Our customers want one freestanding cabinet for a dining room or hall, with cupboards behind doors, a drawer, and tops at two heights for display.
It will be sold from showroom floors, where people walk round it, and will stand against a wall at home.

1. Lower top 1,000 to 1,250 mm above the floor; the other top 150 to 300 mm higher.
2. At most 1,500 mm wide and 425 mm deep, handles included.
3. Plates 250 mm across, lying flat, and books 220 mm tall must fit behind the doors.
4. Every shelf, cupboard floor and top carries 20 kg, evenly spread. No shelf sags more than 1/200 of its span. The drawer carries 4 kg.
5. Every door opens to at least 100 degrees. The cupboards lock with a key.
6. The drawer opens at least 180 mm and can't be pulled out by accident.
7. Set up at home, it must neither tip nor break when a child pulls the drawer with 150 N or hangs on the edge of an open door with 250 N. It must pass EN 14749.
8. The back must be fit to be seen.
9. At most 85 kg empty, since two people carry it upstairs.
10. Rooms run from 30 to 65% relative humidity, and floors are mopped wet. Scratches must sand out, and the finish must be renewable.
11. We expect to sell 60 a year, at a works cost of no more than 2,200 euros.
12. The maker is a small joinery with saws, planers, spindle moulder, CNC router, lathe, veneer press, edge bander and spray booth. Its suppliers offer hardwoods, sheet materials, veneers, glass, metalwork and furniture fittings.

## Design

## What the humidity and the child ask for

Air at 30 to 65% humidity takes wood from about 6 to 12% moisture. Teak moves about 0.19% across the grain for each percent of moisture, so 1.1% over the whole range. Wide boards must either move together or float.

The child sets the other cases. The drawer knob is 1,155 mm up, so 150 N gives 173 Nm of tipping moment. On a door 411 mm wide, 250 N pulls at the upper hinge and pushes at the lower one.

## Choices that settle the layout

| Question | Taken | Rejected, and why |
|---|---|---|
| Material | Solid teak | Veneered board: scratches can't be sanded out repeatedly. Oak: moves roughly twice as much, and stands wet floors less well |
| Two heights | One case; the partition rises to form the step | Two cabinets side by side: a second upright of 16 x 356 x 1,054 mm adds 3.9 kg and another glue-up |
| Back | Four panels floating between rails | One glued board 920 mm high: moves 10 mm and would split or open its joints |
| Wide bay | Pair of doors | One 824 mm door: 250 N x 0.824 / 0.75 m = 275 N at each hinge, against 137 N |
| Tipping | Strap to the wall | Ballast or longer feet, worked out below |
| Drawer | Waxed sides on a waxed board | Metal slides: an extra purchase for 4 kg, when the cupboard below needs a closed top anyway |

The bays are 828 and 415 mm wide, so all three doors are 411 mm wide and share rails, panels and hinge stiles. The tops stand at 1,110 and 1,321 mm.

## Keeping it on its feet

Empty, the cabinet weighs 73 kg. With its mass near mid-depth, 716 N x 0.186 m = 133 Nm holds it down. A pull of 133 / 1.155 = 115 N on the drawer tips it, which is short of 150 N.

- Ballast: 173 / 0.186 = 930 N, or 95 kg. That breaks the mass limit.
- Longer front feet: 173 / 716 = 242 mm of lever, so 56 mm more. The feet then reach 427 mm, over the depth limit and in the way of toes.
- A strap at 1,292 mm takes (173 - 133) / 1.29 = 31 N with everything shut. With doors and drawer open only an estimated 104 Nm holds the cabinet, and the strap takes (173 - 104) / 1.29 = 53 N. A child on a door asks less: 250 N x 0.40 m = 100 Nm.

The strap is a perforated steel band, 20 x 1 x 200 mm, on two screws under the high top. It is delivered pushed in, so the back stays clean in the showroom. At home it moves out by four holes (100 mm), bends up and is screwed to the wall.

Doors and drawer travel apart from the case. The case is stood in its place and strapped to the wall; only then does the drawer go in and are the doors hung.

In the showroom there is no wall, so the cabinet is screwed to a plywood base, 1,321 x 700 x 24 mm. The base reaches 229 mm past the front feet and 100 mm past the back.

- Forwards, with everything open: 90 N x 1.155 m + 716 N x 0.229 m = 268 Nm holds it. The drawer asks for 150 N x 1.179 m = 177 Nm, and a child on a door for 250 N x 0.171 m = 43 Nm.
- Backwards, with 150 N pushing on the shut drawer: 716 N x 0.285 m = 204 Nm, against 177 Nm.
- Sideways, the feet stand wide enough: about 400 Nm, against 250 N x 0.411 m = 103 Nm.

One 5 x 45 screw goes up through the base into the middle of each foot, between its dowels. The two at the rear share (173 - 104) / 0.35 = 197 N. The base is painted in a contrasting colour, so that nobody trips on it, and stays in the showroom.

## Thin boards and short tenons

Making the uprights and all panels 22 mm thick would add about 13 kg and bring the cabinet to 86 kg. The uprights are therefore 16 mm and the panels 14 mm.

A 16 mm side takes mortises 11 mm deep and tenons only 10 mm long. The sides are therefore also tied by screwed corner blocks below and dowelled tops above.

In the partition, an 11 mm mortise opposite a 6 mm panel groove would break through. The long back rail is 50 mm thick, which puts its tenon 40 mm from the rear, while the groove is centred 19 mm from it.

Sides, partition, bottom and tops all swell front to back, so they are glued together. Shelf bearers and side plinths cross that grain; each has one screw in a hole and one in a slot.

## A back that moves unseen

Two narrow rails divide the back. The tallest panel is 451 mm high and moves 5.1 mm over the whole range. It enters its upper groove by 10 mm and has 5 mm of room above. Assembled at about 9% moisture, it moves some 2.6 mm either way. Each panel has a 30 mm bevel on its outer face.

## Shelves, doors and locks

The long shelf spans 792 mm between bearers. At 20 mm thick, with a stiffness of 10,000 N/mm², it sags 5 x 200 x 792³ / (384 x 10,000 x 190,000) = 0.7 mm. Creep may double that; 4.0 mm is allowed. A 12 mm shelf would sag 3.2 mm at first and over 6 mm with creep.

Each door hangs on two 64 mm butt hinges, 750 mm apart. A child on its edge gives 250 x 0.411 / 0.75 = 137 N per hinge, or 46 N on each of three screws, horizontally. The 250 N also hangs on them: up to 83 N downward on each screw if one hinge takes it all. Loose pins let the doors come off for the stairs.

The single door hangs on the tall side. On the partition, back to back with its neighbour, the two knobs would meet at about 88 degrees each, short of the 100 asked for. With the single door shut, the middle door opens 148 degrees before its face meets that door's knob, 44 mm from its own pin. Standing at 100 degrees, it passes 431 x sin 100° + 3 = 427 mm from the single door's pin. The single door's edge swings at 412 mm, so both open together. Beyond 108 degrees the middle door is in the way and must be swung back first.

One door of the pair is bolted above and below, and the other locks behind it. The single door locks into the partition.

## A drawer that stays in

The drawer sides are 314 mm long. A turn button on the back meets a stop after 200 mm, with 120 mm of side still in the case. Kickers 2 mm above the sides limit the droop to about 3 mm. Turned aside, the button lets the drawer out, which also gives access to the strap.

## Making 60 a year

Teak is dear, so the saving must come from the work. Panel grooves and mortises are all 8 mm wide, for one cutter size. The drawer corners are tongued and cut with the boards lying flat, where dovetails would need their own set-up.

| Pieces | Material | Process and what it asks |
|---|---|---|
| Uprights, bottom, dust board | Teak | Edge-glued, planed, routed; cuts from opposite faces kept off one line |
| Tops | Teak | Edge step routed from the solid; blind dowel holes |
| Rails, stiles | Teak | Sawn, tenoned, grooved; shoulders hide the mortises |
| Panels | Teak | Edge-glued, bevel routed on one face |
| Plinths | Teak | Moulded, then mitred |
| Shelves, bearers, feet, blocks, stops | Teak | Sawn from planed stock, edge-glued for the shelves; drilled or slotted where needed |
| Drawer | Teak | Tongues and grooves routed flat |
| Knobs | Teak | Turned |
| Hinges, catches, locks, bolts | Brass | Bought |
| Dowels 6 x 30 | Beech | Bought |
| Strap | Galvanised steel | Bought |

All teak that shows from outside is stained and varnished. The drawer sides and dust board are waxed.

## Order of assembly

1. Glue blocks and bottom rails to the bottom.
2. Add the partition with its bearers, the dust board and the front and short rails.
3. Put the small panel in dry, add the tall side and narrow rails, then slide in the other panels dry.
4. Add the long back rail and low side; check the diagonals.
5. Fit plinths, feet and drawer, then the strap and tops.
6. Lay in the shelves and hang the doors.

## Check against the brief

| Need | Verdict |
|---|---|
| 1 Tops | Met: 1,110 mm, and 211 mm higher |
| 2 Size | Met: 1,321 mm wide, 382 mm deep over the knobs |
| 3 Contents | Met: shelves 285 mm deep; least height 247 mm, under a bearer |
| 4 Loads | Shelf sag met by calculation, 0.7 mm; the rest to be tested |
| 5 Doors | Locks met. Opening met by calculation: 202 degrees for the outer doors and 148 for the middle one, and all three reach 100 together |
| 6 Drawer | Met: 200 mm, then the button stops it |
| 7 Child, EN 14749 | To be tested, strapped to the wall |
| 8 Back | Met: panelled and varnished |
| 9 Mass | Met: 73 kg |
| 10 Climate, repair | Panel movement met by calculation; solid wood sands out, and can be stained and varnished afresh; damp to be tested |
| 11 Cost | Not costed; served by one groove width, shared door parts, flat-cut drawer corners and bought fittings. Teak, fittings and hours must be priced against the 2,200 euros before release |

Unstrapped, the cabinet tips at 115 N on the drawer, and at an estimated 90 N with doors and drawer open. It must therefore never stand with doors and drawer in unless it is screwed to its showroom base or strapped to the wall. The model shows the cabinet as sold, without the base.

One weak spot stays open, since need 7 lets nothing break. The doors have no stays. Forcing an outer one past 202 degrees strains its hinge screws; forcing the middle one past 148 strains its hinge screws and its neighbour's knob. Either stays are added, or screws and knob are shown by calculation and test to hold.

I accept these weak spots:
- The strap shows about 70 mm above the high top once fitted.
- The bolts bear on wood without metal keeps.
- The shelves can't be moved to other heights.

design.py (build123d, millimetres) builds the pieces and their assembly, and ends with product, the parts list, where each made piece names the folder of its shop programs. Its other words: bodies: what moves as one, the first standing still; joins: how the copies of a body hold; joints: a tree, each at 0 in the pose drawn; holds_by: the pair that keeps a setting, or hand, or load; stops: copies that meet at the end of a range; followers: pushed along until they touch; order: each copy with the way it comes from, and how far; show: about six seconds of the product at work; carries: the load of its use; yearly: how many are made in a year; spec: the ratings, loads, sizes and flows of such a product. Part 1 of 2:

FILE: design.py
"""Stepped teak cabinet, with its panelled back toward -y and its doors and drawer toward +y."""
from collections import namedtuple
from math import atan, degrees, radians, sqrt, tan

from build123d import *


# Boards over 200 wide are edge-glued from strips, and each is drawn as one board
# Edges that are drawn sharp are broken in sanding

# Case
OVERALL_W, OVERALL_D, HIGH, LOW = 1321, 371, 1321, 1110
PLINTH_T, PLINTH_H, PLINTH_R, PLINTH_STEP = 15, 58, 10, 4
WIDTH, DEPTH = OVERALL_W - 2 * PLINTH_T, OVERALL_D - PLINTH_T
SIDE, STEP_X = 16, 844
INSIDE, LOW_BAY, TALL_BAY = WIDTH - 2 * SIDE, STEP_X - SIDE, WIDTH - STEP_X - 2 * SIDE
LOW_X, TALL_X = SIDE + LOW_BAY / 2, WIDTH - SIDE - TALL_BAY / 2
TOP_T, TOP_STEP, TOP_INSETS, EASE = 28, 8, (2, 9), 2
LOW_Z, HIGH_Z = LOW - TOP_T, HIGH - TOP_T
FOOT_W, FOOT_D, FOOT_H = 95, 37, 28
BEVEL, PANEL_Y, SEAM_Z = 30, 19, 590
PANEL_T, BACK_T = 14, 30  # thickness of the panels and back rails

# Joints
GROOVE, FIT, CORNER = 8, 0.2, 4
TENON_T, TONGUE = GROOVE - FIT, GROOVE - 2 * FIT
TENON, MORTISE, NOOK = 10, 11, 3  # the nook is a cross cut that squares a mortise's end
HEAD_GROOVE, FOOT_GROOVE, STEP_GROOVE, SIDE_GROOVE, HOUSING = 15, 6, 10, 6, 8  # depths
SWELL, END_PLAY = 5, 0.5  # a panel's room across its grain, and at each end
DOWEL_D, DOWEL_L, DOWEL_IN, DOWEL_END, FOOT_DOWELS = 6, 30, 11, 60, 50
DOWEL_HOLE = DOWEL_L / 2 + 1
UPRIGHT_DOWELS, UPRIGHT_DOWEL_IN = (DOWEL_END, DEPTH / 2, DEPTH - DOWEL_END), 7  # from the back, and from the inner face

# Rails: rear face, lower edge, height, thickness, the line of the tenon, and the depth of a groove below and above
Rail = namedtuple("Rail", "y z height thick line below above")
BACK_BOTTOM = Rail(0, FOOT_H, 80, BACK_T, PANEL_Y, 0, FOOT_GROOVE)
NARROW = [Rail(0, z, 40, BACK_T, PANEL_Y, HEAD_GROOVE, FOOT_GROOVE) for z in (375, 850)]
BACK_LOW = Rail(0, LOW_Z - 64, 64, 50, 40, STEP_GROOVE, 0)  # thick enough for its tenon to clear the small panel's groove
BACK_HIGH = Rail(0, HIGH_Z - 70, 70, BACK_T, PANEL_Y, HEAD_GROOVE, 0)

# Each back panel stands in the groove below it and swells upward; the small one stands on the upper one.
PANEL_HEADS = [rail.z + rail.below - SWELL for rail in (*NARROW, BACK_LOW, BACK_HIGH)]
PANEL_FEET = [rail.z + rail.height - rail.above for rail in (BACK_BOTTOM, *NARROW)] + [PANEL_HEADS[2]]
SQUARE = -BEVEL  # a panel's edge that has neither tongue nor bevel

# Front rails, bottom, dust board, corner blocks and plinth screws
FRONT_T, FRONT_RAIL = 22, BACK_LOW.height
FRONT_Y = DEPTH - FRONT_T
FRONT_BOTTOM = Rail(FRONT_Y, FOOT_H, 70, FRONT_T, 8, 0, 0)
FRONT_LOW, FRONT_HIGH = (FRONT_BOTTOM._replace(z=z - FRONT_RAIL, height=FRONT_RAIL) for z in (LOW_Z, HIGH_Z))
SILL, BOTTOM_T, BOTTOM_D, BOTTOM_SHOULDER = FRONT_BOTTOM.z + FRONT_BOTTOM.height, 20, FRONT_Y - BACK_T, 18
BOTTOM_Z = BACK_BOTTOM.z + BACK_BOTTOM.height - BOTTOM_T
DUST_Y, DUST_T, DUST_SHOULDER = 24, 15, 36
BLOCK, BLOCK_H = 40, BOTTOM_Z - FOOT_H
BLOCKS = (BACK_T + BLOCK / 2, FRONT_Y - BLOCK / 2)
PLINTH_SCREWS = (DEPTH / 2 - 100, 100 - DEPTH / 2)  # in the hole, in the slot

# Anti-tip strap, a perforated steel band. It is delivered pushed in under the high top. Where the cabinet is set up,
# it is moved out by four holes, bent up and screwed to the wall: without it, a pull of 115 N on the drawer tips the empty cabinet.
STRAP_W, STRAP_T, STRAP_HOLE, STRAP_PITCH, STRAP_HOLES = 20, 1, 5, 25, 8
STRAP_SCREWS = (2.5 * STRAP_PITCH, 3.5 * STRAP_PITCH)

# Shelves and bearers. Bearers also serve as cleat and drawer kickers.
SHELF_T, SHELF_D, SHELF_PLAY, SHELVES = 20, 285, 2, (385, 700)
BEARER_L, BEARER_T, BEARER_H, BEARER_SCREWS = 278, 18, 30, (115, -90)
SHELF_Y, BEARER_Y = BACK_T + BOTTOM_D / 2, (BACK_LOW.thick + FRONT_Y) / 2
LOW_BEARERS, TALL_BEARERS = (*SHELVES, LOW_Z), (*SHELVES, FRONT_HIGH.z + BEARER_H)

# Wood screws, 4, 3.5, 3 and 2.5 across
PILOT_4, CLEAR_4, HEAD_4, SLOT_W, SLOT_PLAY = 2.8, 4.5, 8, 5, 8
PILOT_35, CLEAR_35, HEAD_35 = 2.5, 3.9, 7
PILOT_3, CLEAR_3, HEAD_3 = 2.1, 3.4, 6
PILOT_25, CLEAR_25, HEAD_25 = 1.8, 2.8, 5
SHORT_PILOT, LONG_PILOT, PLINTH_PILOT, BUTTON_PILOT, DOOR_STOP_PILOT, BLOCK_PILOT, STRAP_PILOT = 13, 17, 11, 9, 15, 26, 20

# Doors and knobs
GAP, STILE, DOOR_GROOVE, DOOR_TENON = 2, 60, 15, 14.5
DOOR_W, DOOR_H = TALL_BAY - 2 * GAP, FRONT_LOW.z - SILL - 2 * GAP
DOOR_Z = SILL + GAP + DOOR_H / 2
DOORS = [(SIDE + GAP, 1), (STEP_X - GAP, -1), (WIDTH - SIDE - GAP, -1)]  # hinged edge, and the way the door runs from it
DOOR_PANEL_W, DOOR_PANEL_H = DOOR_W - 2 * (STILE - DOOR_GROOVE) - SWELL, DOOR_H - 2 * (STILE - DOOR_GROOVE + END_PLAY)
FITTING_X, KNOB_Z = 25, 70
BACK_BEVEL = FRONT_T * tan(radians(2))  # lets the closing edge swing clear
RELIEF, RELIEF_DEPTH = 320, 11  # the bottom is cut back from each hinge, so that it stops a door only at its closing edge
DOOR_STOP_W, DOOR_STOP_T, DOOR_STOP_L, DOOR_STOP_LAP, DOOR_STOP_SCREWS = 30, 12, 60, 12, (26, 46)
DOOR_STOPS = [x + way * (DOOR_W - STILE - DOOR_STOP_W / 2) for x, way in DOORS]
KNOB_D, KNOB_H, KNOB_NECK, KNOB_STEM, KNOB_R, KNOB_PILOT = 30, 26, 16, 10, 4, 20
KNOB_COVE = (KNOB_D - KNOB_NECK) / 2

# Bought fittings: butt hinge 64 x 35, ball catch 10 with face plate, cupboard lock 18, sliding bolt 50
HINGE_L, LEAF_W, LEAF_T, KNUCKLE, PIN_D = 64, 17.5, 1.8, 5.5, 2.5
HINGE_PITCH = 750  # between a door's hinges
HINGE_SCREW_IN, HINGE_SCREW_PITCH, PROUD = 10, 22, 3
CATCH_D, CATCH_L, BALL_D, BALL_OUT = 10, 14, 8, 2.8
CATCH_W, CATCH_B, CATCH_T, CATCH_SCREWS, STRIKE_HOLE = 36, 14, 1.2, 24, 5.5  # face plate and strike
BALL_UP = GAP - CATCH_T + (BALL_D - sqrt(BALL_D ** 2 - STRIKE_HOLE ** 2)) / 2  # seated, with travel in hand both ways
PLATE_W, PLATE_H, PLATE_T, LET_IN, PLATE_HOLES = 36, 50, 1.5, 1, ((-13, -17), (13, 17))
LOCK_D, PLUG_D, BOW_D = 18, 10, 16
TONGUE_L, TONGUE_W, TONGUE_T, TONGUE_Y, KEEP_PLAY = 35, 18, 2.5, 2.5, 1.5
BOLT_W, BOLT_T, BOLT_PEG, BOLT_NOSE, BOLT_THROW, SOCKET_W, SOCKET_D = 8, 3, 4, 12, 22, 18, 5
BOLT_Z = DOOR_Z - (BOTTOM_Z + BOTTOM_T + GAP + BOLT_NOSE + PLATE_H / 2)  # above and below the door's middle
CATCHES = [x + way * (DOOR_W - FITTING_X) for x, way in DOORS]

DRAWER_W, DRAWER_H, DRAWER_L, DRAWER_T, TRAVEL = TALL_BAY - 1, FRONT_HIGH.z - LOW_Z - GAP, 314, 12, 200
LIP, STUB, DADO, DRAWER_TONGUE = 6, 8, 6, 5.5
FLOOR_Z, FLOOR_GROOVE, FLOOR_SWELL = 14, 5, 2.5
BACK_H, DRAWER_BACK_T, BACK_GROOVE = 140, 16, 8
DRAWER_IN, DRAWER_REAR = DRAWER_W - 2 * DRAWER_T, DEPTH - LIP - DRAWER_L
BACK_Y = DRAWER_REAR + STUB + DRAWER_BACK_T  # inner face of the drawer's back
FLOOR_D = FRONT_Y - BACK_Y + FLOOR_GROOVE + BACK_GROOVE - FLOOR_SWELL
BUTTON_L, BUTTON_W, BUTTON_T, BUTTON_TAIL, BUTTON_Z = 58, 18, 8, 16, 115
STOP_L, STOP_D, STOP_H, WASHER_T = 60, DRAWER_REAR - DUST_Y, 10, 0.5
BUTTON_STOP_L, BUTTON_STOP_D = 100, FRONT_Y - BACK_Y - BUTTON_T - TRAVEL

ON_Z = (Align.CENTER, Align.CENTER, Align.MIN)
ON_Y = (Align.CENTER, Align.MIN, Align.MIN)
CUT = Mode.SUBTRACT


def facing(normal, *points):
    """Places on a face, with z pointing out of it."""
    return [Plane(point, z_dir=normal).location for point in points]


def wall(x, way, y, z):
    """The face of an upright that looks along way; its first axis runs to the front."""
    return Plane((x, y, z), x_dir=(0, 1, 0), z_dir=(way, 0, 0))


def dowel_row(length):
    return (DOWEL_END - length / 2, length / 2 - DOWEL_END) + ((0,) if length > TALL_BAY else ())


def foot_dowels():
    return [end * (INSIDE - FOOT_W) / 2 + s * FOOT_DOWELS / 2 for end in (-1, 1) for s in (-1, 1)]


def hinge_screws(face):
    return [face.location * Pos(-HINGE_SCREW_IN, a * HINGE_PITCH / 2 + b * HINGE_SCREW_PITCH) for a in (-1, 1) for b in (-1, 0, 1)]


def tongued(length, width, thick, shoulder):
    """A board with a tongue on each end, whose roots keep the cutter's radius."""
    with BuildPart() as p:
        Box(length, width, thick, align=ON_Y)
        with BuildSketch() as outline:
            with Locations((0, width / 2)):
                Rectangle(length, width)
                Rectangle(length + 2 * (HOUSING - END_PLAY), width - 2 * shoulder)
            fillet([v for v in outline.vertices() if abs(v.X) < length / 2 + 1 and 1 < v.Y < width - 1], CORNER)
        extrude(amount=TENON_T)
    return p.part


def slot(way, depth, start, end):
    """A round-ended slot between two points (y, z) in an upright's face."""
    with BuildSketch(Plane.YZ.offset(way * SIDE / 2)) as shape:
        SlotCenterPoint((Vector(start) + Vector(end)) / 2, end, GROOVE)
    extrude(shape.sketch, amount=-way * depth, mode=CUT)


def housing(way, rear, shoulder, z):
    """Takes the tongue of a board that reaches to the front rails."""
    slot(way, HOUSING, (rear + shoulder - CORNER, z), (FRONT_Y - shoulder + CORNER, z))


def mortise(way, rail, top):
    """As long as its tenon. It runs out at the upright's ends; elsewhere it ends in a flat seat."""
    y, in_groove = rail.y + rail.line, rail.line == PANEL_Y
    low, high = rail.z + rail.below * in_groove - FIT / 2, rail.z + rail.height - rail.above * in_groove + FIT / 2
    with BuildSketch(Plane.YZ.offset(way * SIDE / 2)) as shape:
        with Locations((y, (low + high) / 2)):
            Rectangle(GROOVE, high - low)
        with Locations([(y, low + NOOK / 2)] * (low > FOOT_H) + [(y, high - NOOK / 2)] * (high < top)):
            SlotCenterToCenter(GROOVE, NOOK)
    extrude(shape.sketch, amount=-way * MORTISE, mode=CUT)


def fit_out(way, top, rails, bearers):
    """Mortises for rails and pilots for bearers in an upright's face."""
    for rail in rails:
        mortise(way, rail, top)
    with Locations(facing((way, 0, 0), *[(way * SIDE / 2, BEARER_Y + way * y, z - BEARER_H / 2) for z in bearers for y in BEARER_SCREWS])):
        Hole(PILOT_4 / 2, SHORT_PILOT)


def top_dowels(way, top):
    with Locations([(way * (SIDE / 2 - UPRIGHT_DOWEL_IN), y, top) for y in UPRIGHT_DOWELS]):
        Hole(DOWEL_D / 2, DOWEL_HOLE)


def hinge_seats(face, pilot):
    """Recesses and pilots for a door's two hinges, from the front edge of the face."""
    with BuildSketch(face) as seats:
        with GridLocations(0, HINGE_PITCH, 1, 2):
            RectangleRounded(2 * (LEAF_W - PROUD) + FIT, HINGE_L + FIT, CORNER)
    extrude(seats.sketch, amount=-LEAF_T, mode=CUT)
    with Locations(hinge_screws(face)):
        Hole(PILOT_35 / 2, pilot)


def hole_and_slot(face, fixed, sliding, thick):
    """Countersunk fixings across the grain: one screw stays, the other slides."""
    with Locations(face.location * Pos(fixed, 0)):
        CounterSinkHole(CLEAR_4 / 2, HEAD_4 / 2, thick, 90)
    for width, depth, taper in ((SLOT_W, thick, 0), (HEAD_4, (HEAD_4 - SLOT_W) / 2, 45)):
        with BuildSketch(Plane(face.location * Pos(sliding, 0) * Rot(180, 0, 0))) as shape:
            SlotCenterToCenter(SLOT_PLAY, width)
        extrude(shape.sketch, amount=depth, taper=taper, mode=CUT)


def side(way, back_top, front_rails, bearers):
    """Two screws, which the plinth covers, draw it onto the corner blocks."""
    top = back_top.z + back_top.height
    with BuildPart() as p:
        with Locations((0, 0, FOOT_H)):
            Box(SIDE, DEPTH, top - FOOT_H, align=ON_Y)
        fillet(p.edges().filter_by(Axis.Z).sort_by_distance((way * SIDE / 2, DEPTH, 0))[1:], EASE)
        fit_out(way, top, [BACK_BOTTOM, *NARROW, back_top, FRONT_BOTTOM, *front_rails], bearers)
        slot(way, SIDE_GROOVE, (PANEL_Y, BOTTOM_Z), (PANEL_Y, back_top.z + back_top.below))
        housing(way, BACK_T, BOTTOM_SHOULDER, BOTTOM_Z + TENON_T / 2)
        hole_and_slot(wall(way * SIDE / 2, way, DEPTH / 2, FOOT_H + PLINTH_H / 2), *PLINTH_SCREWS, SIDE)
        with Locations(facing((-way, 0, 0), *[(-way * SIDE / 2, y, FOOT_H + BLOCK_H / 2) for y in BLOCKS])):
            CounterSinkHole(CLEAR_4 / 2, HEAD_4 / 2, SIDE, 90)
        top_dowels(way, top)
    return p.part


def make_low_side():
    with BuildPart() as p:
        add(side(1, BACK_LOW, [FRONT_LOW], SHELVES))
        hinge_seats(wall(SIDE / 2, 1, DEPTH, DOOR_Z), SHORT_PILOT)
    return p.part


def make_tall_side():
    with BuildPart() as p:
        add(side(-1, BACK_HIGH, [FRONT_LOW, FRONT_HIGH], TALL_BEARERS))
        housing(-1, DUST_Y, DUST_SHOULDER, LOW_Z - TENON_T / 2)
        hinge_seats(wall(-SIDE / 2, -1, DEPTH, DOOR_Z), SHORT_PILOT)
    return p.part


def make_partition():
    """The step wall, which runs on down to the bottom inside the back panels."""
    lip, notch = PANEL_Y - GROOVE / 2, BACK_LOW.z + BACK_LOW.below + CORNER
    with BuildPart() as p:
        with BuildSketch(Plane.YZ) as outline:
            Polygon((BACK_T, SILL), (DEPTH, SILL), (DEPTH, HIGH_Z), (0, HIGH_Z), (0, BACK_LOW.z), (lip, BACK_LOW.z),
                    (lip, notch), (BACK_T, notch), align=None)
            fillet(outline.vertices().filter_by_position(Axis.Y, notch, notch), CORNER)
            with Locations((FRONT_Y, FRONT_LOW.z + FRONT_RAIL / 2)):  # the long front rail passes through
                Rectangle(FRONT_T, FRONT_RAIL + FIT, align=(Align.MIN, Align.CENTER), mode=CUT)
                with GridLocations(0, FRONT_RAIL + FIT - 2 * CORNER, 1, 2):
                    Circle(CORNER, mode=CUT)
        extrude(amount=SIDE / 2, both=True)
        fillet(p.edges().filter_by(Axis.Z).group_by(Axis.Y)[0], EASE)
        fit_out(-1, HIGH_Z, [BACK_LOW], LOW_BEARERS)
        fit_out(1, HIGH_Z, [BACK_HIGH, FRONT_HIGH], TALL_BEARERS)
        hinge_seats(wall(-SIDE / 2, -1, DEPTH, DOOR_Z), SHORT_PILOT)
        keep_y = FRONT_Y - GROOVE / 2  # takes the tongue of the single door's lock
        slot(1, MORTISE, (keep_y, DOOR_Z - FITTING_X - KEEP_PLAY), (keep_y, DOOR_Z + TONGUE_W / 2 + KEEP_PLAY))
        slot(1, SIDE_GROOVE, (PANEL_Y, BACK_LOW.z), (PANEL_Y, BACK_HIGH.z + BACK_HIGH.below))
        housing(1, DUST_Y, DUST_SHOULDER, LOW_Z - TENON_T / 2)
        top_dowels(1, HIGH_Z)
    return p.part


def make_bottom():
    """Tongued into the sides and housed for the partition; its front edge stops the doors below"""
    with BuildPart() as p:
        add(tongued(INSIDE, BOTTOM_D, BOTTOM_T, BOTTOM_SHOULDER))
        with Locations((STEP_X + SIDE / 2 - WIDTH / 2, 0, SILL - BOTTOM_Z)):
            Box(SIDE + FIT, BOTTOM_D, BOTTOM_T, align=ON_Y, mode=CUT)
        with BuildSketch(Plane.XY.offset(BOTTOM_T)):
            with Locations([(x + way * (RELIEF / 2 - GROOVE) - WIDTH / 2, BOTTOM_D) for x, way in DOORS]):
                SlotOverall(RELIEF, GROOVE)
        extrude(amount=-RELIEF_DEPTH, mode=CUT)
        with BuildSketch():
            with Locations((CATCHES[0] - WIDTH / 2, BOTTOM_D)):  # the lower bolt's socket
                RectangleRounded(SOCKET_W, 2 * SOCKET_D, CORNER)
        extrude(amount=BOTTOM_T, mode=CUT)
    return p.part


def make_dust_board():
    """Closes the tall cupboard above, ties the tall side to the partition, and carries the drawer on its waxed face"""
    return tongued(TALL_BAY, FRONT_Y - DUST_Y, DUST_T, DUST_SHOULDER)


def top(bay, ends):
    """Two eased steps run along the front and the open ends; the back is flush."""
    with BuildPart() as p:
        for inset, height in zip(TOP_INSETS, (TOP_T - TOP_STEP, TOP_T)):
            ledge = SIDE - inset
            with Locations((-bay / 2 - ledge, 0)):
                Box(bay + ledge * len(ends), DEPTH - inset, height, align=Align.MIN)
            rim = p.edges().group_by(Axis.Z)[-1]
            fillet([e for e in rim if e.center().Y > 1 and (1 in ends or e.center().X < bay / 2 - 1)], EASE)
        with Locations([(x, y) for x in dowel_row(bay) for y in (DOWEL_IN, DEPTH - DOWEL_IN)],
                       [(end * (bay / 2 + UPRIGHT_DOWEL_IN), y) for end in ends for y in UPRIGHT_DOWELS]):
            Hole(DOWEL_D / 2, DOWEL_HOLE)
    return p.part


def make_low_top():
    return top(LOW_BAY, [-1])


def make_high_top():
    with BuildPart() as p:
        add(top(TALL_BAY, [-1, 1]))
        with Locations([(0, y) for y in STRAP_SCREWS]):
            Hole(PILOT_4 / 2, STRAP_PILOT)
    return p.part


def rail_piece(rail, length, dowels_below=(), dowels_above=()):
    with BuildPart() as p:
        Box(length, rail.thick, rail.height, align=ON_Y)
        grooves = [(z, depth) for z, depth in ((0, rail.below), (rail.height, rail.above)) if depth]
        for z, _ in grooves:
            fillet(p.edges().filter_by(Axis.X).sort_by_distance((0, 0, z))[0], EASE)
        with Locations((0, rail.line)):
            Box(length + 2 * TENON, TENON_T, rail.height, align=ON_Z)
        for z, depth in grooves:
            with Locations((0, PANEL_Y, z)):
                Box(length + 2 * TENON, GROOVE, 2 * depth, mode=CUT)
        for x, z in [(x, 0) for x in dowels_below] + [(x, rail.height) for x in dowels_above]:
            with Locations((x, DOWEL_IN, z)):
                Hole(DOWEL_D / 2, DOWEL_HOLE)
    return p.part


def make_back_bottom_rail():
    return rail_piece(BACK_BOTTOM, INSIDE, foot_dowels())


def make_narrow_rail():
    return rail_piece(NARROW[0], INSIDE)


def make_long_back_rail():
    return rail_piece(BACK_LOW, LOW_BAY, dowels_above=dowel_row(LOW_BAY))


def make_short_back_rail():
    with BuildPart() as p:
        add(rail_piece(BACK_HIGH, TALL_BAY, dowels_above=dowel_row(TALL_BAY)))
        with Locations((0, 0, BACK_HIGH.height - STRAP_T - FIT)):  # lets the wall strap out
            Box(STRAP_W + 2 * END_PLAY, BACK_T, STRAP_T + FIT, align=ON_Y, mode=CUT)
    return p.part


def make_front_bottom_rail():
    with BuildPart() as p:
        add(rail_piece(FRONT_BOTTOM, INSIDE, foot_dowels()))
        seats = [(x - WIDTH / 2, FRONT_T / 2) for x in CATCHES]
        with BuildSketch(Plane.XY.offset(FRONT_BOTTOM.height)):
            with Locations(seats):
                RectangleRounded(CATCH_W + FIT, CATCH_B + FIT, CORNER)
        extrude(amount=-CATCH_T, mode=CUT)
        for x, y in seats:
            with Locations((x, y, FRONT_BOTTOM.height)):
                Hole(CATCH_D / 2, CATCH_L + 1)
            with Locations(catch_screws(x, FRONT_BOTTOM.height, 1)):
                Hole(PILOT_25 / 2, LONG_PILOT)
    return p.part

def make_long_front_rail():
    """Carries the low top, and runs on under the drawer as its divider"""
    with BuildPart() as p:
        add(rail_piece(FRONT_LOW, INSIDE, dowels_above=[LOW_X - WIDTH / 2 + x for x in dowel_row(LOW_BAY)]))
        with Locations(facing((0, -1, 0), *[(x - WIDTH / 2, 0, z - DOOR_STOP_LAP) for x in DOOR_STOPS for z in DOOR_STOP_SCREWS])):
            Hole(PILOT_4 / 2, DOOR_STOP_PILOT)
    return p.part


def make_short_front_rail():
    return rail_piece(FRONT_HIGH, TALL_BAY, dowels_above=dowel_row(TALL_BAY))


def panel(length, width, ends, foot, head):
    """A flat tongue, as wide at the ends, foot and head as the groove is deep, and a bevel that rises from it to the field."""
    with BuildPart() as p:
        Box(length, width, TONGUE, align=ON_Y)
        with BuildSketch(Plane.XY.offset(TONGUE)):
            with Locations((0, (width + foot - head) / 2)):
                Rectangle(length - 2 * ends, width - foot - head)
        extrude(amount=PANEL_T - TONGUE, taper=degrees(atan(BEVEL / (PANEL_T - TONGUE))))
        Box(length, width, PANEL_T, align=ON_Y, mode=Mode.INTERSECT)
    return p.part


def back_panel(bay, width, foot, head):
    return panel(bay + 2 * (SIDE_GROOVE - END_PLAY), width, SIDE_GROOVE, foot, head)

def make_lower_panel():
    return back_panel(INSIDE, PANEL_HEADS[0] - PANEL_FEET[0], FOOT_GROOVE, HEAD_GROOVE)


def make_middle_panel_lower_board():
    return back_panel(INSIDE, SEAM_Z - PANEL_FEET[1], SQUARE, FOOT_GROOVE)


def make_middle_panel_upper_board():
    return back_panel(INSIDE, PANEL_HEADS[1] - SEAM_Z, SQUARE, HEAD_GROOVE)


def make_upper_panel():
    return back_panel(INSIDE, PANEL_HEADS[2] - PANEL_FEET[2], FOOT_GROOVE, STEP_GROOVE)


def make_small_panel():
    return back_panel(TALL_BAY, PANEL_HEADS[3] - PANEL_FEET[3], SQUARE, HEAD_GROOVE)


def plinth(length, mitres, screwed=True):
    with BuildPart() as p:
        with BuildSketch(Plane.YZ) as profile:
            Rectangle(PLINTH_T, PLINTH_H - PLINTH_STEP, align=Align.MIN)
            fillet(profile.vertices().group_by(Axis.Y)[-1].sort_by(Axis.X)[-1], PLINTH_R)
            Rectangle(PLINTH_T - PLINTH_R, PLINTH_H, align=Align.MIN)
        extrude(amount=length, both=True)
        with BuildSketch():
            start, end = (length / 2 + PLINTH_T * mitred for mitred in mitres)
            Polygon((-length / 2, 0), (length / 2, 0), (end, PLINTH_T), (-start, PLINTH_T), align=None)
        extrude(amount=PLINTH_H, mode=Mode.INTERSECT)
        if screwed:
            with Locations(facing((0, -1, 0), *[(x, 0, PLINTH_H / 2) for x in PLINTH_SCREWS])):
                Hole(PILOT_4 / 2, PLINTH_PILOT)
    return p.part


def make_low_end_plinth():
    return plinth(DEPTH, (False, True))


def make_tall_end_plinth():
    return plinth(DEPTH, (True, False))


def make_front_plinth():
    return plinth(WIDTH, (True, True), screwed=False)


def board(length, width, thick):
    with BuildPart() as p:
        Box(length, width, thick, align=ON_Z)
    return p.part


def make_foot():
    with BuildPart() as p:
        Box(FOOT_W, FOOT_D, FOOT_H, align=ON_Y)
        with Locations((0, DOWEL_IN, FOOT_H)), GridLocations(FOOT_DOWELS, 0, 2, 1):
            Hole(DOWEL_D / 2, DOWEL_HOLE)
    return p.part


def make_corner_block():
    """Its grain stands upright, so that it is glued long grain to both side and rail"""
    with BuildPart() as p:
        Box(BLOCK, BLOCK, BLOCK_H)
        with Locations(facing((-1, 0, 0), (-BLOCK / 2, 0, 0))):
            Hole(PILOT_4 / 2, BLOCK_PILOT)
    return p.part


def make_long_shelf():
    return board(LOW_BAY - SHELF_PLAY, SHELF_D, SHELF_T)


def make_short_shelf():
    return board(TALL_BAY - SHELF_PLAY, SHELF_D, SHELF_T)


def make_bearer():
    with BuildPart() as p:
        Box(BEARER_T, BEARER_L, BEARER_H, align=(Align.MIN, Align.CENTER, Align.CENTER))
        hole_and_slot(wall(BEARER_T, 1, 0, 0), *BEARER_SCREWS, BEARER_T)
    return p.part


def stile():
    """Its outer edge lies on x = 0 and its inner face on y = 0."""
    with BuildPart() as p:
        Box(STILE, FRONT_T, DOOR_H, align=(Align.MIN, Align.MIN, Align.CENTER))
        with Locations((STILE, FRONT_T / 2)):
            Box(2 * DOOR_GROOVE, GROOVE, DOOR_H, mode=CUT)
    return p.part


def make_hinge_stile():
    with BuildPart() as p:
        add(stile())
        hinge_seats(wall(0, -1, FRONT_T, 0), LONG_PILOT)
    return p.part


def closing_stile(up, lock):
    """It has the plate of a lock, or those of two bolts, let into its inner face."""
    plates = [0] if lock else [BOLT_Z, -BOLT_Z]
    with BuildPart() as p:
        add(stile())
        with Locations(facing((0, -1, 0), (FITTING_X, 0, up * KNOB_Z))):
            CounterSinkHole(CLEAR_4 / 2, HEAD_4 / 2, FRONT_T, 90)
        with BuildSketch(Plane.XZ):
            with Locations([(FITTING_X, z) for z in plates]):
                RectangleRounded(PLATE_W + FIT, PLATE_H + FIT, CORNER)
        extrude(amount=-LET_IN, mode=CUT)
        with Locations(facing((0, -1, 0), *[(FITTING_X + dx, 0, z + dz) for z in plates for dx, dz in PLATE_HOLES])):
            Hole(PILOT_3 / 2, LONG_PILOT)
        with Locations(catch_screws(FITTING_X, -up * DOOR_H / 2, -up)):
            Hole(PILOT_25 / 2, LONG_PILOT)
        with BuildSketch():
            Polygon((0, 0), (BACK_BEVEL, 0), (0, FRONT_T), align=None)
        extrude(amount=DOOR_H / 2, both=True, mode=CUT)
        if lock:
            with Locations(facing((0, -1, 0), (FITTING_X, 0, 0))):
                Hole(LOCK_D / 2)
    return p.part


def make_bolt_stile():
    return closing_stile(-1, lock=False)


def make_lock_stile():
    return closing_stile(1, lock=True)


def make_door_rail():
    length = DOOR_W - 2 * STILE
    with BuildPart() as p:
        Box(length, FRONT_T, STILE, align=ON_Y)
        with Locations((0, FRONT_T / 2)):
            Box(length + 2 * DOOR_TENON, TENON_T, STILE - DOOR_GROOVE, align=ON_Z)
        with Locations((0, FRONT_T / 2, STILE)):
            Box(length, GROOVE, 2 * DOOR_GROOVE, mode=CUT)
    return p.part


def make_door_panel():
    return panel(DOOR_PANEL_H, DOOR_PANEL_W, DOOR_GROOVE, DOOR_GROOVE, DOOR_GROOVE)


def make_door_stop():
    with BuildPart() as p:
        Box(DOOR_STOP_W, DOOR_STOP_T, DOOR_STOP_L, align=ON_Y)
        with Locations(facing((0, -1, 0), *[(0, 0, z) for z in DOOR_STOP_SCREWS])):
            CounterSinkHole(CLEAR_4 / 2, HEAD_4 / 2, DOOR_STOP_T, 90)
    return p.part


def make_knob():
    with BuildPart() as p:
        with BuildSketch(Plane.XZ) as half:
            Rectangle(KNOB_D / 2, KNOB_H, align=Align.MIN)
            fillet(half.vertices().group_by(Axis.Y)[-1].sort_by(Axis.X)[-1], KNOB_R)
            with Locations((KNOB_D / 2, 0)):
                SlotCenterToCenter(2 * KNOB_STEM, 2 * KNOB_COVE, rotation=90, mode=CUT)
        revolve(axis=Axis.Z)
        Hole(PILOT_4 / 2, KNOB_PILOT)
    return p.part


def floor_groove(length, depth):
    with Locations((0, 0, FLOOR_Z)):
        Box(length, 2 * depth, GROOVE, mode=CUT)


def make_drawer_front():
    """A tongue enters each side, and a lip hides the side's end"""
    with BuildPart() as p:
        Box(DRAWER_IN, FRONT_T, DRAWER_H, align=ON_Y)
        Box(DRAWER_IN + 2 * DRAWER_TONGUE, TENON_T, DRAWER_H, align=ON_Y)
        with Locations((0, FRONT_T - LIP)):
            Box(DRAWER_W, LIP, DRAWER_H, align=ON_Y)
        floor_groove(DRAWER_W, FLOOR_GROOVE)
        with Locations(facing((0, -1, 0), (0, 0, DRAWER_H / 2))):
            CounterSinkHole(CLEAR_4 / 2, HEAD_4 / 2, FRONT_T, 90)
    return p.part


def make_drawer_side():
    with BuildPart() as p:
        Box(DRAWER_L, DRAWER_T, DRAWER_H, align=ON_Y)
        with GridLocations(DRAWER_L - 2 * STUB - GROOVE, 0, 2, 1):
            Box(GROOVE, DADO, DRAWER_H, align=ON_Y, mode=CUT)
        floor_groove(DRAWER_L, FLOOR_GROOVE)
    return p.part


def make_drawer_back():
    with BuildPart() as p:
        Box(DRAWER_IN, DRAWER_BACK_T, BACK_H, align=ON_Y)
        with Locations((0, DRAWER_BACK_T - TENON_T)):
            Box(DRAWER_IN + 2 * DRAWER_TONGUE, TENON_T, BACK_H, align=ON_Y)
        floor_groove(DRAWER_W, BACK_GROOVE)
        with Locations(facing((0, -1, 0), (0, 0, BUTTON_Z))):
            Hole(PILOT_3 / 2, BUTTON_PILOT)
    return p.part


def make_drawer_bottom():
    """Glued along its front edge only, so that it swells into the back's groove"""
    return board(DRAWER_IN + 2 * (FLOOR_GROOVE - END_PLAY), FLOOR_D, TONGUE)


def make_drawer_stop():
    return board(STOP_L, STOP_D, STOP_H)


def make_button_stop():
    """Glued behind the top front rail, it stops the drawer while over a third of its sides is still in the case"""
    return board(BUTTON_STOP_L, BUTTON_STOP_D, FRONT_T)


def make_turn_button():
    with BuildPart() as p:
        with BuildSketch():
            with Locations((BUTTON_L / 2 - BUTTON_TAIL, 0)):
                RectangleRounded(BUTTON_L, BUTTON_W, CORNER)
        extrude(amount=-BUTTON_T)
        Hole(CLEAR_3 / 2)
    return p.part


def make_hinge_leaf(way, knuckles, bore):
    """A leaf of the butt hinge, about its pin, with some of the five knuckles; the pin is tight in the case leaf as sold"""
    length = HINGE_L / 5
    with BuildPart() as p:
        with BuildSketch(Plane.YZ.offset(way * GAP / 2)) as leaf:
            Rectangle(LEAF_W, HINGE_L, align=(Align.MAX, Align.CENTER))
            fillet(leaf.vertices().group_by(Axis.X)[0], CORNER)
        extrude(amount=way * LEAF_T)
        for k in range(-2, 3):
            with Locations((0, 0, k * length)):
                if k in knuckles:
                    Cylinder(KNUCKLE / 2, length - FIT / 2)
                else:
                    Cylinder(KNUCKLE / 2 + FIT, length + FIT / 2, mode=CUT)
        Hole(bore / 2)
        with Locations(facing((-way, 0, 0), *[(way * GAP / 2, -PROUD - HINGE_SCREW_IN, s * HINGE_SCREW_PITCH) for s in (-1, 0, 1)])):
            CounterSinkHole(CLEAR_35 / 2, HEAD_35 / 2, LEAF_T, 90)
    return p.part


def make_hinge_pin():
    with BuildPart() as p:
        Cylinder(PIN_D / 2, HINGE_L)
        with Locations((0, 0, HINGE_L / 2)):
            Cylinder(KNUCKLE / 2 - 0.5, LEAF_T, align=ON_Z)
    return p.part


def catch_screws(x, z, up):
    return facing((0, 0, up), *[(x + s * CATCH_SCREWS / 2, FRONT_T / 2, z) for s in (-1, 1)])


def make_catch_barrel():
    with BuildPart() as p:
        with BuildSketch():
            RectangleRounded(CATCH_W, CATCH_B, CORNER)
        extrude(amount=-CATCH_T)
        with Locations((0, 0, -CATCH_L)):
            Cylinder(CATCH_D / 2 - FIT, CATCH_L, align=ON_Z)
        with BuildSketch(Plane.XZ):
            with Locations((0, (BALL_OUT - BALL_D) / 2)):
                SlotCenterToCenter(BALL_OUT, BALL_D + 0.1, rotation=90)
            split(bisect_by=Plane.YZ)
        revolve(axis=Axis.Z, mode=CUT)
        with GridLocations(CATCH_SCREWS, 0, 2, 1):
            CounterSinkHole(CLEAR_25 / 2, HEAD_25 / 2, CATCH_T, 90)
    return p.part


def make_catch_ball():
    with BuildPart() as p:
        Sphere(BALL_D / 2)
    return p.part


def make_strike():
    """A plate as deep as the door, with a ramp on each edge and a slot that the ball drops into"""
    with BuildPart() as p:
        with BuildSketch(Plane.YZ):
            Polygon((-FRONT_T / 2, 0), (-FRONT_T / 2, -FIT), (-CATCH_B / 2, -CATCH_T), (CATCH_B / 2, -CATCH_T), (FRONT_T / 2, -FIT), (FRONT_T / 2, 0), align=None)
        extrude(amount=CATCH_W / 2, both=True)
        with BuildSketch():
            SlotOverall(BALL_D, STRIKE_HOLE)
        extrude(amount=-CATCH_T, mode=CUT)
        with Locations(facing((0, 0, -1), *[(s * CATCH_SCREWS / 2, 0, -CATCH_T) for s in (-1, 1)])):
            CounterSinkHole(CLEAR_25 / 2, HEAD_25 / 2, CATCH_T, 90)
    return p.part


def fixing_plate():
    """Lies on the door's inner face, y = 0."""
    with BuildPart() as p:
        with BuildSketch(Plane.XZ):
            RectangleRounded(PLATE_W, PLATE_H, CORNER)
        extrude(amount=PLATE_T)
        with Locations(facing((0, -1, 0), *[(x, -PLATE_T, z) for x, z in PLATE_HOLES])):
            CounterSinkHole(CLEAR_3 / 2, HEAD_3 / 2, PLATE_T, 90)
    return p.part


def make_lock_case():
    with BuildPart() as p:
        add(fixing_plate())
        with Locations(facing((0, 1, 0), (0, 0, 0))):
            Cylinder(LOCK_D / 2 - FIT, FRONT_T, align=ON_Z)
            Hole((PLUG_D + 0.1) / 2)
    return p.part


def make_lock_plug():
    with BuildPart() as p:
        with BuildSketch(Plane.XZ.offset(TONGUE_Y)):
            with Locations((0, TONGUE_W / 2)):
                RectangleRounded(TONGUE_W, TONGUE_L + TONGUE_W / 2, CORNER, align=(Align.CENTER, Align.MAX))
        extrude(amount=TONGUE_T)
        with Locations(facing((0, 1, 0), (0, -TONGUE_Y, 0))):
            Cylinder(BOW_D / 2, TONGUE_Y - PLATE_T - 0.1, align=ON_Z)
            Cylinder(PLUG_D / 2, FRONT_T + TONGUE_Y + PLATE_T, align=ON_Z)
        with Locations(facing((0, 1, 0), (0, FRONT_T + 0.1, 0))):
            Cylinder(BOW_D / 2, PLATE_T, align=ON_Z)
        with BuildSketch(Plane.YZ):
            with Locations((FRONT_T + BOW_D / 2 + 0.5, 0)):
                Circle(BOW_D / 2)
                Circle(BOW_D / 4, mode=CUT)
        extrude(amount=TONGUE_T / 2, both=True)
    return p.part


def make_bolt_case():
    with BuildPart() as p:
        add(fixing_plate())
        with Locations((0, -PLATE_T - BOLT_T / 2)):
            Box(BOLT_W + 2 * PLATE_T, BOLT_T + 2 * PLATE_T, PLATE_H)
            Box(BOLT_W + 0.1, BOLT_T + 0.1, PLATE_H, mode=CUT)
        with BuildSketch(Plane.XZ.offset(PLATE_T + BOLT_T)):
            SlotCenterToCenter(BOLT_THROW, BOLT_PEG + 0.1, rotation=90)
        extrude(amount=PLATE_T, mode=CUT)
    return p.part


def make_bolt():
    with BuildPart() as p:
        with Locations((0, -PLATE_T - BOLT_T / 2, BOLT_NOSE / 2)):
            Box(BOLT_W, BOLT_T, PLATE_H + BOLT_NOSE)
        with Locations(facing((0, -1, 0), (0, -PLATE_T - BOLT_T, -BOLT_THROW / 2))):
            Cylinder(BOLT_PEG / 2, BOLT_W, align=ON_Z)
            with Locations((0, 0, BOLT_W)):
                Sphere(BOLT_W / 2)
    return p.part


def make_dowel():
    with BuildPart() as p:
        Cylinder(DOWEL_D / 2, DOWEL_L)
        chamfer(p.edges().filter_by(GeomType.CIRCLE), 0.5)
    return p.part


def make_screw(d, length):
    with BuildPart() as p:
        with BuildSketch(Plane.XZ):
            Polygon((0, 0), (0, -length), (d / 20, -length), (d / 2, 1.2 * d - length), (d / 2, -d / 2), (d, 0), align=None)
        revolve(axis=Axis.Z)
    return p.part


def make_pan_screw(d, length):
    with BuildPart() as p:
        with BuildSketch(Plane.XZ):
            Polygon((0, 0.83 * d), (0, -length), (d / 10, -length), (d / 2, 0.8 * d - length), (d / 2, 0), (0.95 * d, 0), (0.95 * d, 0.48 * d),
                    (0.62 * d, 0.83 * d), align=None)
        revolve(axis=Axis.Z)
    return p.part


def make_wall_strap():
    with BuildPart() as p:
        Box(STRAP_W, STRAP_HOLES * STRAP_PITCH, STRAP_T, align=ON_Y)
        with Locations((0, STRAP_HOLES * STRAP_PITCH / 2)), GridLocations(0, STRAP_PITCH, 1, STRAP_HOLES):
            Hole(STRAP_HOLE / 2)
    return p.part


def make_wave_washer():  # DIN 137 M3, keeps the button as set
    with BuildPart() as p:
        Cylinder(3.5, WASHER_T, align=ON_Z)
        Hole(1.6)
    return p.part


WALLS = [(SIDE, 1, SHELVES), (STEP_X, -1, LOW_BEARERS), (STEP_X + SIDE, 1, TALL_BEARERS), (WIDTH - SIDE, -1, TALL_BEARERS)]
BEARERS = [(x, way, z) for x, way, tops in WALLS for z in tops]
ENDS = [(SIDE, 1), (WIDTH - SIDE, -1)]
UPRIGHTS = [(SIDE, 1, LOW_Z), (STEP_X + SIDE, 1, HIGH_Z), (WIDTH - SIDE, -1, HIGH_Z)]

if __name__ == "__main__":
    bearers = [Location((x, BEARER_Y, z - BEARER_H / 2), (0, 0, 90 - 90 * way)) for x, way, z in BEARERS]
    panel_y = PANEL_Y + TONGUE / 2
    feet = [Pos(x + way * FOOT_W / 2, y, 0) for y in (0, FRONT_Y) for x, way in ENDS]  # the front pair reaches under the plinth
    blocks = [Location((x + way * BLOCK / 2, y, FOOT_H + BLOCK_H / 2), (0, 0, 90 - 90 * way)) for y in BLOCKS for x, way in ENDS]
    rows = (DOWEL_IN, DEPTH - DOWEL_IN)
    dowels = [Pos(WIDTH / 2 + x, y, FOOT_H) for y in rows for x in foot_dowels()]
    dowels += [Pos(middle + x, y, z) for middle, bay, z in ((LOW_X, LOW_BAY, LOW_Z), (TALL_X, TALL_BAY, HIGH_Z)) for y in rows for x in dowel_row(bay)]
    dowels += [Pos(x - way * UPRIGHT_DOWEL_IN, y, z) for x, way, z in UPRIGHTS for y in UPRIGHT_DOWELS]
    hinged = [Location((x, FRONT_Y, DOOR_Z), (0, 90 - 90 * way, 0)) for x, way in DOORS]
    closing = [door * Location((DOOR_W, 0, 0), (0, 180, 0)) for door in hinged]
    in_door = Location(((DOOR_W - DOOR_PANEL_W) / 2, (FRONT_T - TONGUE) / 2, 0), (-90, 0, -90))
    hinges = [door * Pos(-GAP / 2, FRONT_T + PROUD, s * HINGE_PITCH / 2) for door in hinged for s in (-1, 1)]
    door_stops = [Pos(x, FRONT_Y - DOOR_STOP_T, FRONT_LOW.z - DOOR_STOP_LAP) for x in DOOR_STOPS]
    bolts = [Location((CATCHES[0], FRONT_Y + LET_IN, DOOR_Z + up * BOLT_Z), (0, 90 - 90 * up, 0)) for up in (1, -1)]
    locks = [Pos(x, FRONT_Y + LET_IN, DOOR_Z) for x in CATCHES[1:]]
    knobs = facing((0, 1, 0), *[(x, DEPTH, DOOR_Z + KNOB_Z) for x in CATCHES], (TALL_X, DEPTH, LOW_Z + DRAWER_H / 2))
    button_at = Plane((TALL_X, BACK_Y + BUTTON_T, LOW_Z + BUTTON_Z), x_dir=(0, 0, 1), z_dir=(0, 1, 0)).location
    narrow_rail, foot, block, bearer, dowel = make_narrow_rail(), make_foot(), make_corner_block(), make_bearer(), make_dowel()
    long_shelf, short_shelf, knob, drawer_side, stop = make_long_shelf(), make_short_shelf(), make_knob(), make_drawer_side(), make_drawer_stop()
    hinge_stile, lock_stile, door_rail, door_panel, door_stop = make_hinge_stile(), make_lock_stile(), make_door_rail(), make_door_panel(), make_door_stop()
    bolt_case, bolt, strap_screw = make_bolt_case(), make_bolt(), make_pan_screw(4.2, 19)
    case_leaf, door_leaf, pin = make_hinge_leaf(-1, (-2, 0, 2), PIN_D - 0.02), make_hinge_leaf(1, (-1, 1), PIN_D + 0.1), make_hinge_pin()

    barrel, ball, strike, lock_case, plug = make_catch_barrel(), make_catch_ball(), make_strike(), make_lock_case(), make_lock_plug()
    screw = {size: make_screw(*size) for size in ((2.5, 16), (3, 16), (3.5, 12), (3.5, 16), (4, 25), (4, 30), (4, 40))}
    assembly = Compound(children=[
        Pos(SIDE / 2, 0, 0) * make_low_side(),  # Low side-1
        Pos(WIDTH - SIDE / 2, 0, 0) * make_tall_side(),  # Tall side-1
        Pos(STEP_X + SIDE / 2, 0, 0) * make_partition(),  # Partition-1

        Pos(WIDTH / 2, BACK_T, BOTTOM_Z) * make_bottom(),  # Bottom-1
        Location((TALL_X, DUST_Y, LOW_Z), (0, 180, 0)) * make_dust_board(),  # Dust board-1
        Pos(LOW_X, 0, LOW_Z) * make_low_top(),  # Low top-1
        Pos(TALL_X, 0, HIGH_Z) * make_high_top(),  # High top-1
        Pos(WIDTH / 2, 0, BACK_BOTTOM.z) * make_back_bottom_rail(),  # Back bottom rail-1
        *[Pos(WIDTH / 2, 0, rail.z) * narrow_rail for rail in NARROW],  # Narrow rail
        Pos(LOW_X, 0, BACK_LOW.z) * make_long_back_rail(),  # Long back rail-1
        Pos(TALL_X, 0, BACK_HIGH.z) * make_short_back_rail(),  # Short back rail-1
        Pos(WIDTH / 2, FRONT_Y, FRONT_BOTTOM.z) * make_front_bottom_rail(),  # Front bottom rail-1
        Pos(WIDTH / 2, FRONT_Y, FRONT_LOW.z) * make_long_front_rail(),  # Long front rail-1
        Pos(TALL_X, FRONT_Y, FRONT_HIGH.z) * make_short_front_rail(),  # Short front rail-1
        Location((WIDTH / 2, panel_y, PANEL_FEET[0]), (90, 0, 0)) * make_lower_panel(),  # Lower panel-1
        Location((WIDTH / 2, panel_y, SEAM_Z), (90, 0, 180)) * make_middle_panel_lower_board(),  # Middle panel lower board-1
        Location((WIDTH / 2, panel_y, SEAM_Z), (90, 0, 0)) * make_middle_panel_upper_board(),  # Middle panel upper board-1
        Location((WIDTH / 2, panel_y, PANEL_FEET[2]), (90, 0, 0)) * make_upper_panel(),  # Upper panel-1
        Location((TALL_X, panel_y, PANEL_FEET[3]), (90, 0, 0)) * make_small_panel(),  # Small panel-1
        Location((0, DEPTH / 2, FOOT_H), (0, 0, 90)) * make_low_end_plinth(),  # Low end plinth-1
        Location((WIDTH, DEPTH / 2, FOOT_H), (0, 0, -90)) * make_tall_end_plinth(),  # Tall end plinth-1
        Pos(WIDTH / 2, DEPTH, FOOT_H) * make_front_plinth(),  # Front plinth-1
        *[place * foot for place in feet],  # Foot
        *[place * block for place in blocks],  # Corner block
        *[place * dowel for place in dowels],  # Dowel
        *[place * bearer for place in bearers],  # Bearer
        *[Pos(LOW_X, SHELF_Y, z) * long_shelf for z in SHELVES],  # Long shelf
        *[Pos(TALL_X, SHELF_Y, z) * short_shelf for z in SHELVES],  # Short shelf
        *[place * hinge_stile for place in hinged],  # Hinge stile
        closing[0] * make_bolt_stile(),  # Bolt stile-1
        *[place * lock_stile for place in closing[1:]],  # Lock stile
        *[place * Pos(DOOR_W / 2, 0, -DOOR_H / 2) * door_rail for pair in zip(hinged, closing) for place in pair],  # Door rail
        *[Pos(0, 0, -END_PLAY) * place * in_door * door_panel for place in hinged],  # Door panel
        *[place * door_stop for place in door_stops],  # Door stop
        *[place * knob for place in knobs],  # Knob
        Pos(TALL_X, FRONT_Y, LOW_Z) * make_drawer_front(),  # Drawer front-1
        *[Location((TALL_X + s * DRAWER_IN / 2, DRAWER_REAR + DRAWER_L / 2, LOW_Z), (0, 0, -90 * s)) * drawer_side for s in (-1, 1)],  # Drawer side
        Location((TALL_X, BACK_Y, LOW_Z), (0, 0, 180)) * make_drawer_back(),  # Drawer back-1
        Pos(TALL_X, FRONT_Y + FLOOR_GROOVE - FLOOR_D / 2, LOW_Z + FLOOR_Z - GROOVE / 2) * make_drawer_bottom(),  # Drawer bottom-1
        *[Pos(TALL_X + s * (TALL_BAY - STOP_L) / 2, DRAWER_REAR - STOP_D / 2, LOW_Z) * stop for s in (-1, 1)],  # Drawer stop
        Pos(TALL_X, FRONT_Y - BUTTON_STOP_D / 2, FRONT_HIGH.z) * make_button_stop(),  # Button stop-1
        button_at * make_turn_button(),  # Turn button-1
        *[place * case_leaf for place in hinges],  # Case leaf
        *[place * door_leaf for place in hinges],  # Door leaf
        *[Pos(place.position) * pin for place in hinges],  # Hinge pin
        *[Pos(x, DEPTH - FRONT_T / 2, SILL) * barrel for x in CATCHES],  # Catch barrel
        *[Pos(x, DEPTH - FRONT_T / 2, SILL + BALL_UP - BALL_D / 2) * ball for x in CATCHES],  # Catch ball
        *[Pos(x, DEPTH - FRONT_T / 2, SILL + GAP) * strike for x in CATCHES],  # Strike
        *[place * lock_case for place in locks],  # Lock case
        *[place * plug for place in locks],  # Lock plug
        *[place * bolt_case for place in bolts],  # Bolt case
        *[place * bolt for place in bolts],  # Bolt
        Pos(TALL_X, 0, HIGH_Z - STRAP_T) * make_wall_strap(),  # Wall strap-1
        *[Location((TALL_X, y, HIGH_Z - STRAP_T), (180, 0, 0)) * strap_screw for y in STRAP_SCREWS],  # Strap screw
        *[place * Location((-BLOCK / 2 - SIDE, 0, 0), (0, -90, 0)) * screw[4, 40] for place in blocks],  # Block screw
        *[place * Location((BEARER_T, y, 0), (0, 90, 0)) * screw[4, 30] for place in bearers for y in BEARER_SCREWS],  # Bearer screw
        *[wall(x, way, DEPTH / 2 + y, FOOT_H + PLINTH_H / 2).location * screw[4, 25] for x, way in ENDS for y in PLINTH_SCREWS],  # Plinth screw
        *[door * place * screw[3.5, 12] for door in hinged for place in hinge_screws(wall(-GAP, 1, FRONT_T, 0))],  # Case leaf screw
        *[door * place * screw[3.5, 16] for door in hinged for place in hinge_screws(wall(0, -1, FRONT_T, 0))],  # Door leaf screw
        *[plate * Location((x, -PLATE_T, z), (90, 0, 0)) * screw[3, 16] for plate in bolts + locks for x, z in PLATE_HOLES],  # Plate screw
        *[Pos(0, FRONT_Y, 0) * place * screw[2.5, 16] for x in CATCHES for place in catch_screws(x, SILL, 1)],  # Catch screw
        *[Pos(0, FRONT_Y, 0) * place * screw[2.5, 16] for x in CATCHES for place in catch_screws(x, SILL + GAP - CATCH_T, -1)],  # Strike screw
        *[place * Location((0, 0, z), (90, 0, 0)) * screw[4, 25] for place in door_stops for z in DOOR_STOP_SCREWS],  # Door stop screw
        *[place * Location((0, 0, -FRONT_T), (180, 0, 0)) * screw[4, 40] for place in knobs],  # Knob screw
        button_at * make_wave_washer(),  # Wave washer-1
        button_at * Pos(0, 0, WASHER_T) * make_pan_screw(2.9, 16),  # Button screw-1
    ])

LEFT, RIGHT, REAR, FRONT, BELOW, ABOVE = [-1, 0, 0], [1, 0, 0], [0, -1, 0], [0, 1, 0], [0, 0, -1], [0, 0, 1]
TEAK = ["Low side", "Tall side", "Partition", "Bottom", "Low top", "High top", "Back bottom rail", "Narrow rail", "Long back rail",
        "Short back rail", "Front bottom rail", "Long front rail", "Short front rail", "Lower panel", "Middle panel lower board",
        "Middle panel upper board", "Upper panel", "Small panel", "Low end plinth", "Tall end plinth", "Front plinth", "Foot", "Corner block", "Bearer", "Long shelf",
        "Short shelf", "Hinge stile", "Bolt stile", "Lock stile", "Door rail", "Door panel", "Door stop", "Knob", "Drawer front", "Drawer side",
        "Drawer back", "Drawer bottom", "Drawer stop", "Turn button", "Dust board", "Button stop"]
STAINED, BARE = "#704224 teak", ["Corner block", "Bearer", "Drawer side", "Drawer back", "Drawer bottom", "Drawer stop", "Turn button", "Dust board", "Button stop"]
BRASS = {"Case leaf": "loose-pin butt hinge 64 x 35, three-knuckle leaf", "Door leaf": "loose-pin butt hinge 64 x 35, two-knuckle leaf",
         "Hinge pin": "loose-pin butt hinge 64 x 35, pin", "Catch barrel": "ball catch 10 with face plate, spring 12 N", "Catch ball": "ball catch 10 with face plate, spring 12 N",
         "Strike": "strike plate 36 x 22 for a ball catch", "Lock case": "cupboard lock 18 x 22 with key", "Lock plug": "cupboard lock 18 x 22 with key",
         "Bolt case": "sliding bolt 50 with friction spring", "Bolt": "sliding bolt 50 with friction spring"}
SCREWS = {"Bearer screw": "4x30", "Plinth screw": "4x25", "Case leaf screw": "3.5x12", "Door leaf screw": "3.5x16", "Plate screw": "3x16",
          "Catch screw": "2.5x16", "Strike screw": "2.5x16", "Door stop screw": "4x25", "Knob screw": "4x40", "Block screw": "4x40"}
HANGING, CLOSING = ["Hinge stile-1", "Hinge stile-2", "Hinge stile-3"], ["Bolt stile-1", "Lock stile-1", "Lock stile-2"]
BOLTS, LOCKS = [[f"Bolt case-{k}", f"Bolt-{k}"] for k in (1, 2)], [[f"Lock case-{k}", f"Lock plug-{k}"] for k in (1, 2)]
FITTINGS = [BOLTS, LOCKS[:1], LOCKS[1:]]
PLATE_SCREWS = [[f"Plate screw-{n}" for n in batch] for batch in ((1, 2, 3, 4), (5, 6), (7, 8))]
LONG_RAILS = ["Back bottom rail-1", "Front bottom rail-1", "Narrow rail-1", "Narrow rail-2", "Long front rail-1"]
LOW_RAILS, TALL_RAILS = ["Long back rail-1", "Long front rail-1"], ["Short back rail-1", "Short front rail-1"]
BOARDS = ["Middle panel lower board-1", "Middle panel upper board-1"]
DRAWER = ["Drawer front-1", "Drawer back-1", "Drawer side-1", "Drawer side-2"]
SWINGS = [(202, "Hinge stile-1", "Low side-1"), (148.55, "Hinge stile-2", "Knob-3"), (202, "Hinge stile-3", "Tall side-1")]  # the middle door meets its neighbour's knob


def copies(name, each, k=0):
    """The k-th batch of a piece's copies."""
    return [f"{name}-{k * each + n + 1}" for n in range(each)]


def glued(one, others):
    return [[one, other, "glue"] for other in others]


def put(names, way, travel=40):
    return {"put": names, "from": way, "travel": travel}


def with_bearers(upright, *walls):
    """Screws an upright's bearers on while it lies on the bench."""
    steps = [{"put": [f"{upright}-1"]}]
    for x, way, _ in walls:
        here = [k for k, place in enumerate(BEARERS) if place[0] == x]
        steps += [put([f"Bearer-{k + 1}" for k in here], [way, 0, 0]), put([name for k in here for name in copies("Bearer screw", 2, k)], [way, 0, 0])]
    return {"group": upright.lower(), "steps": steps}
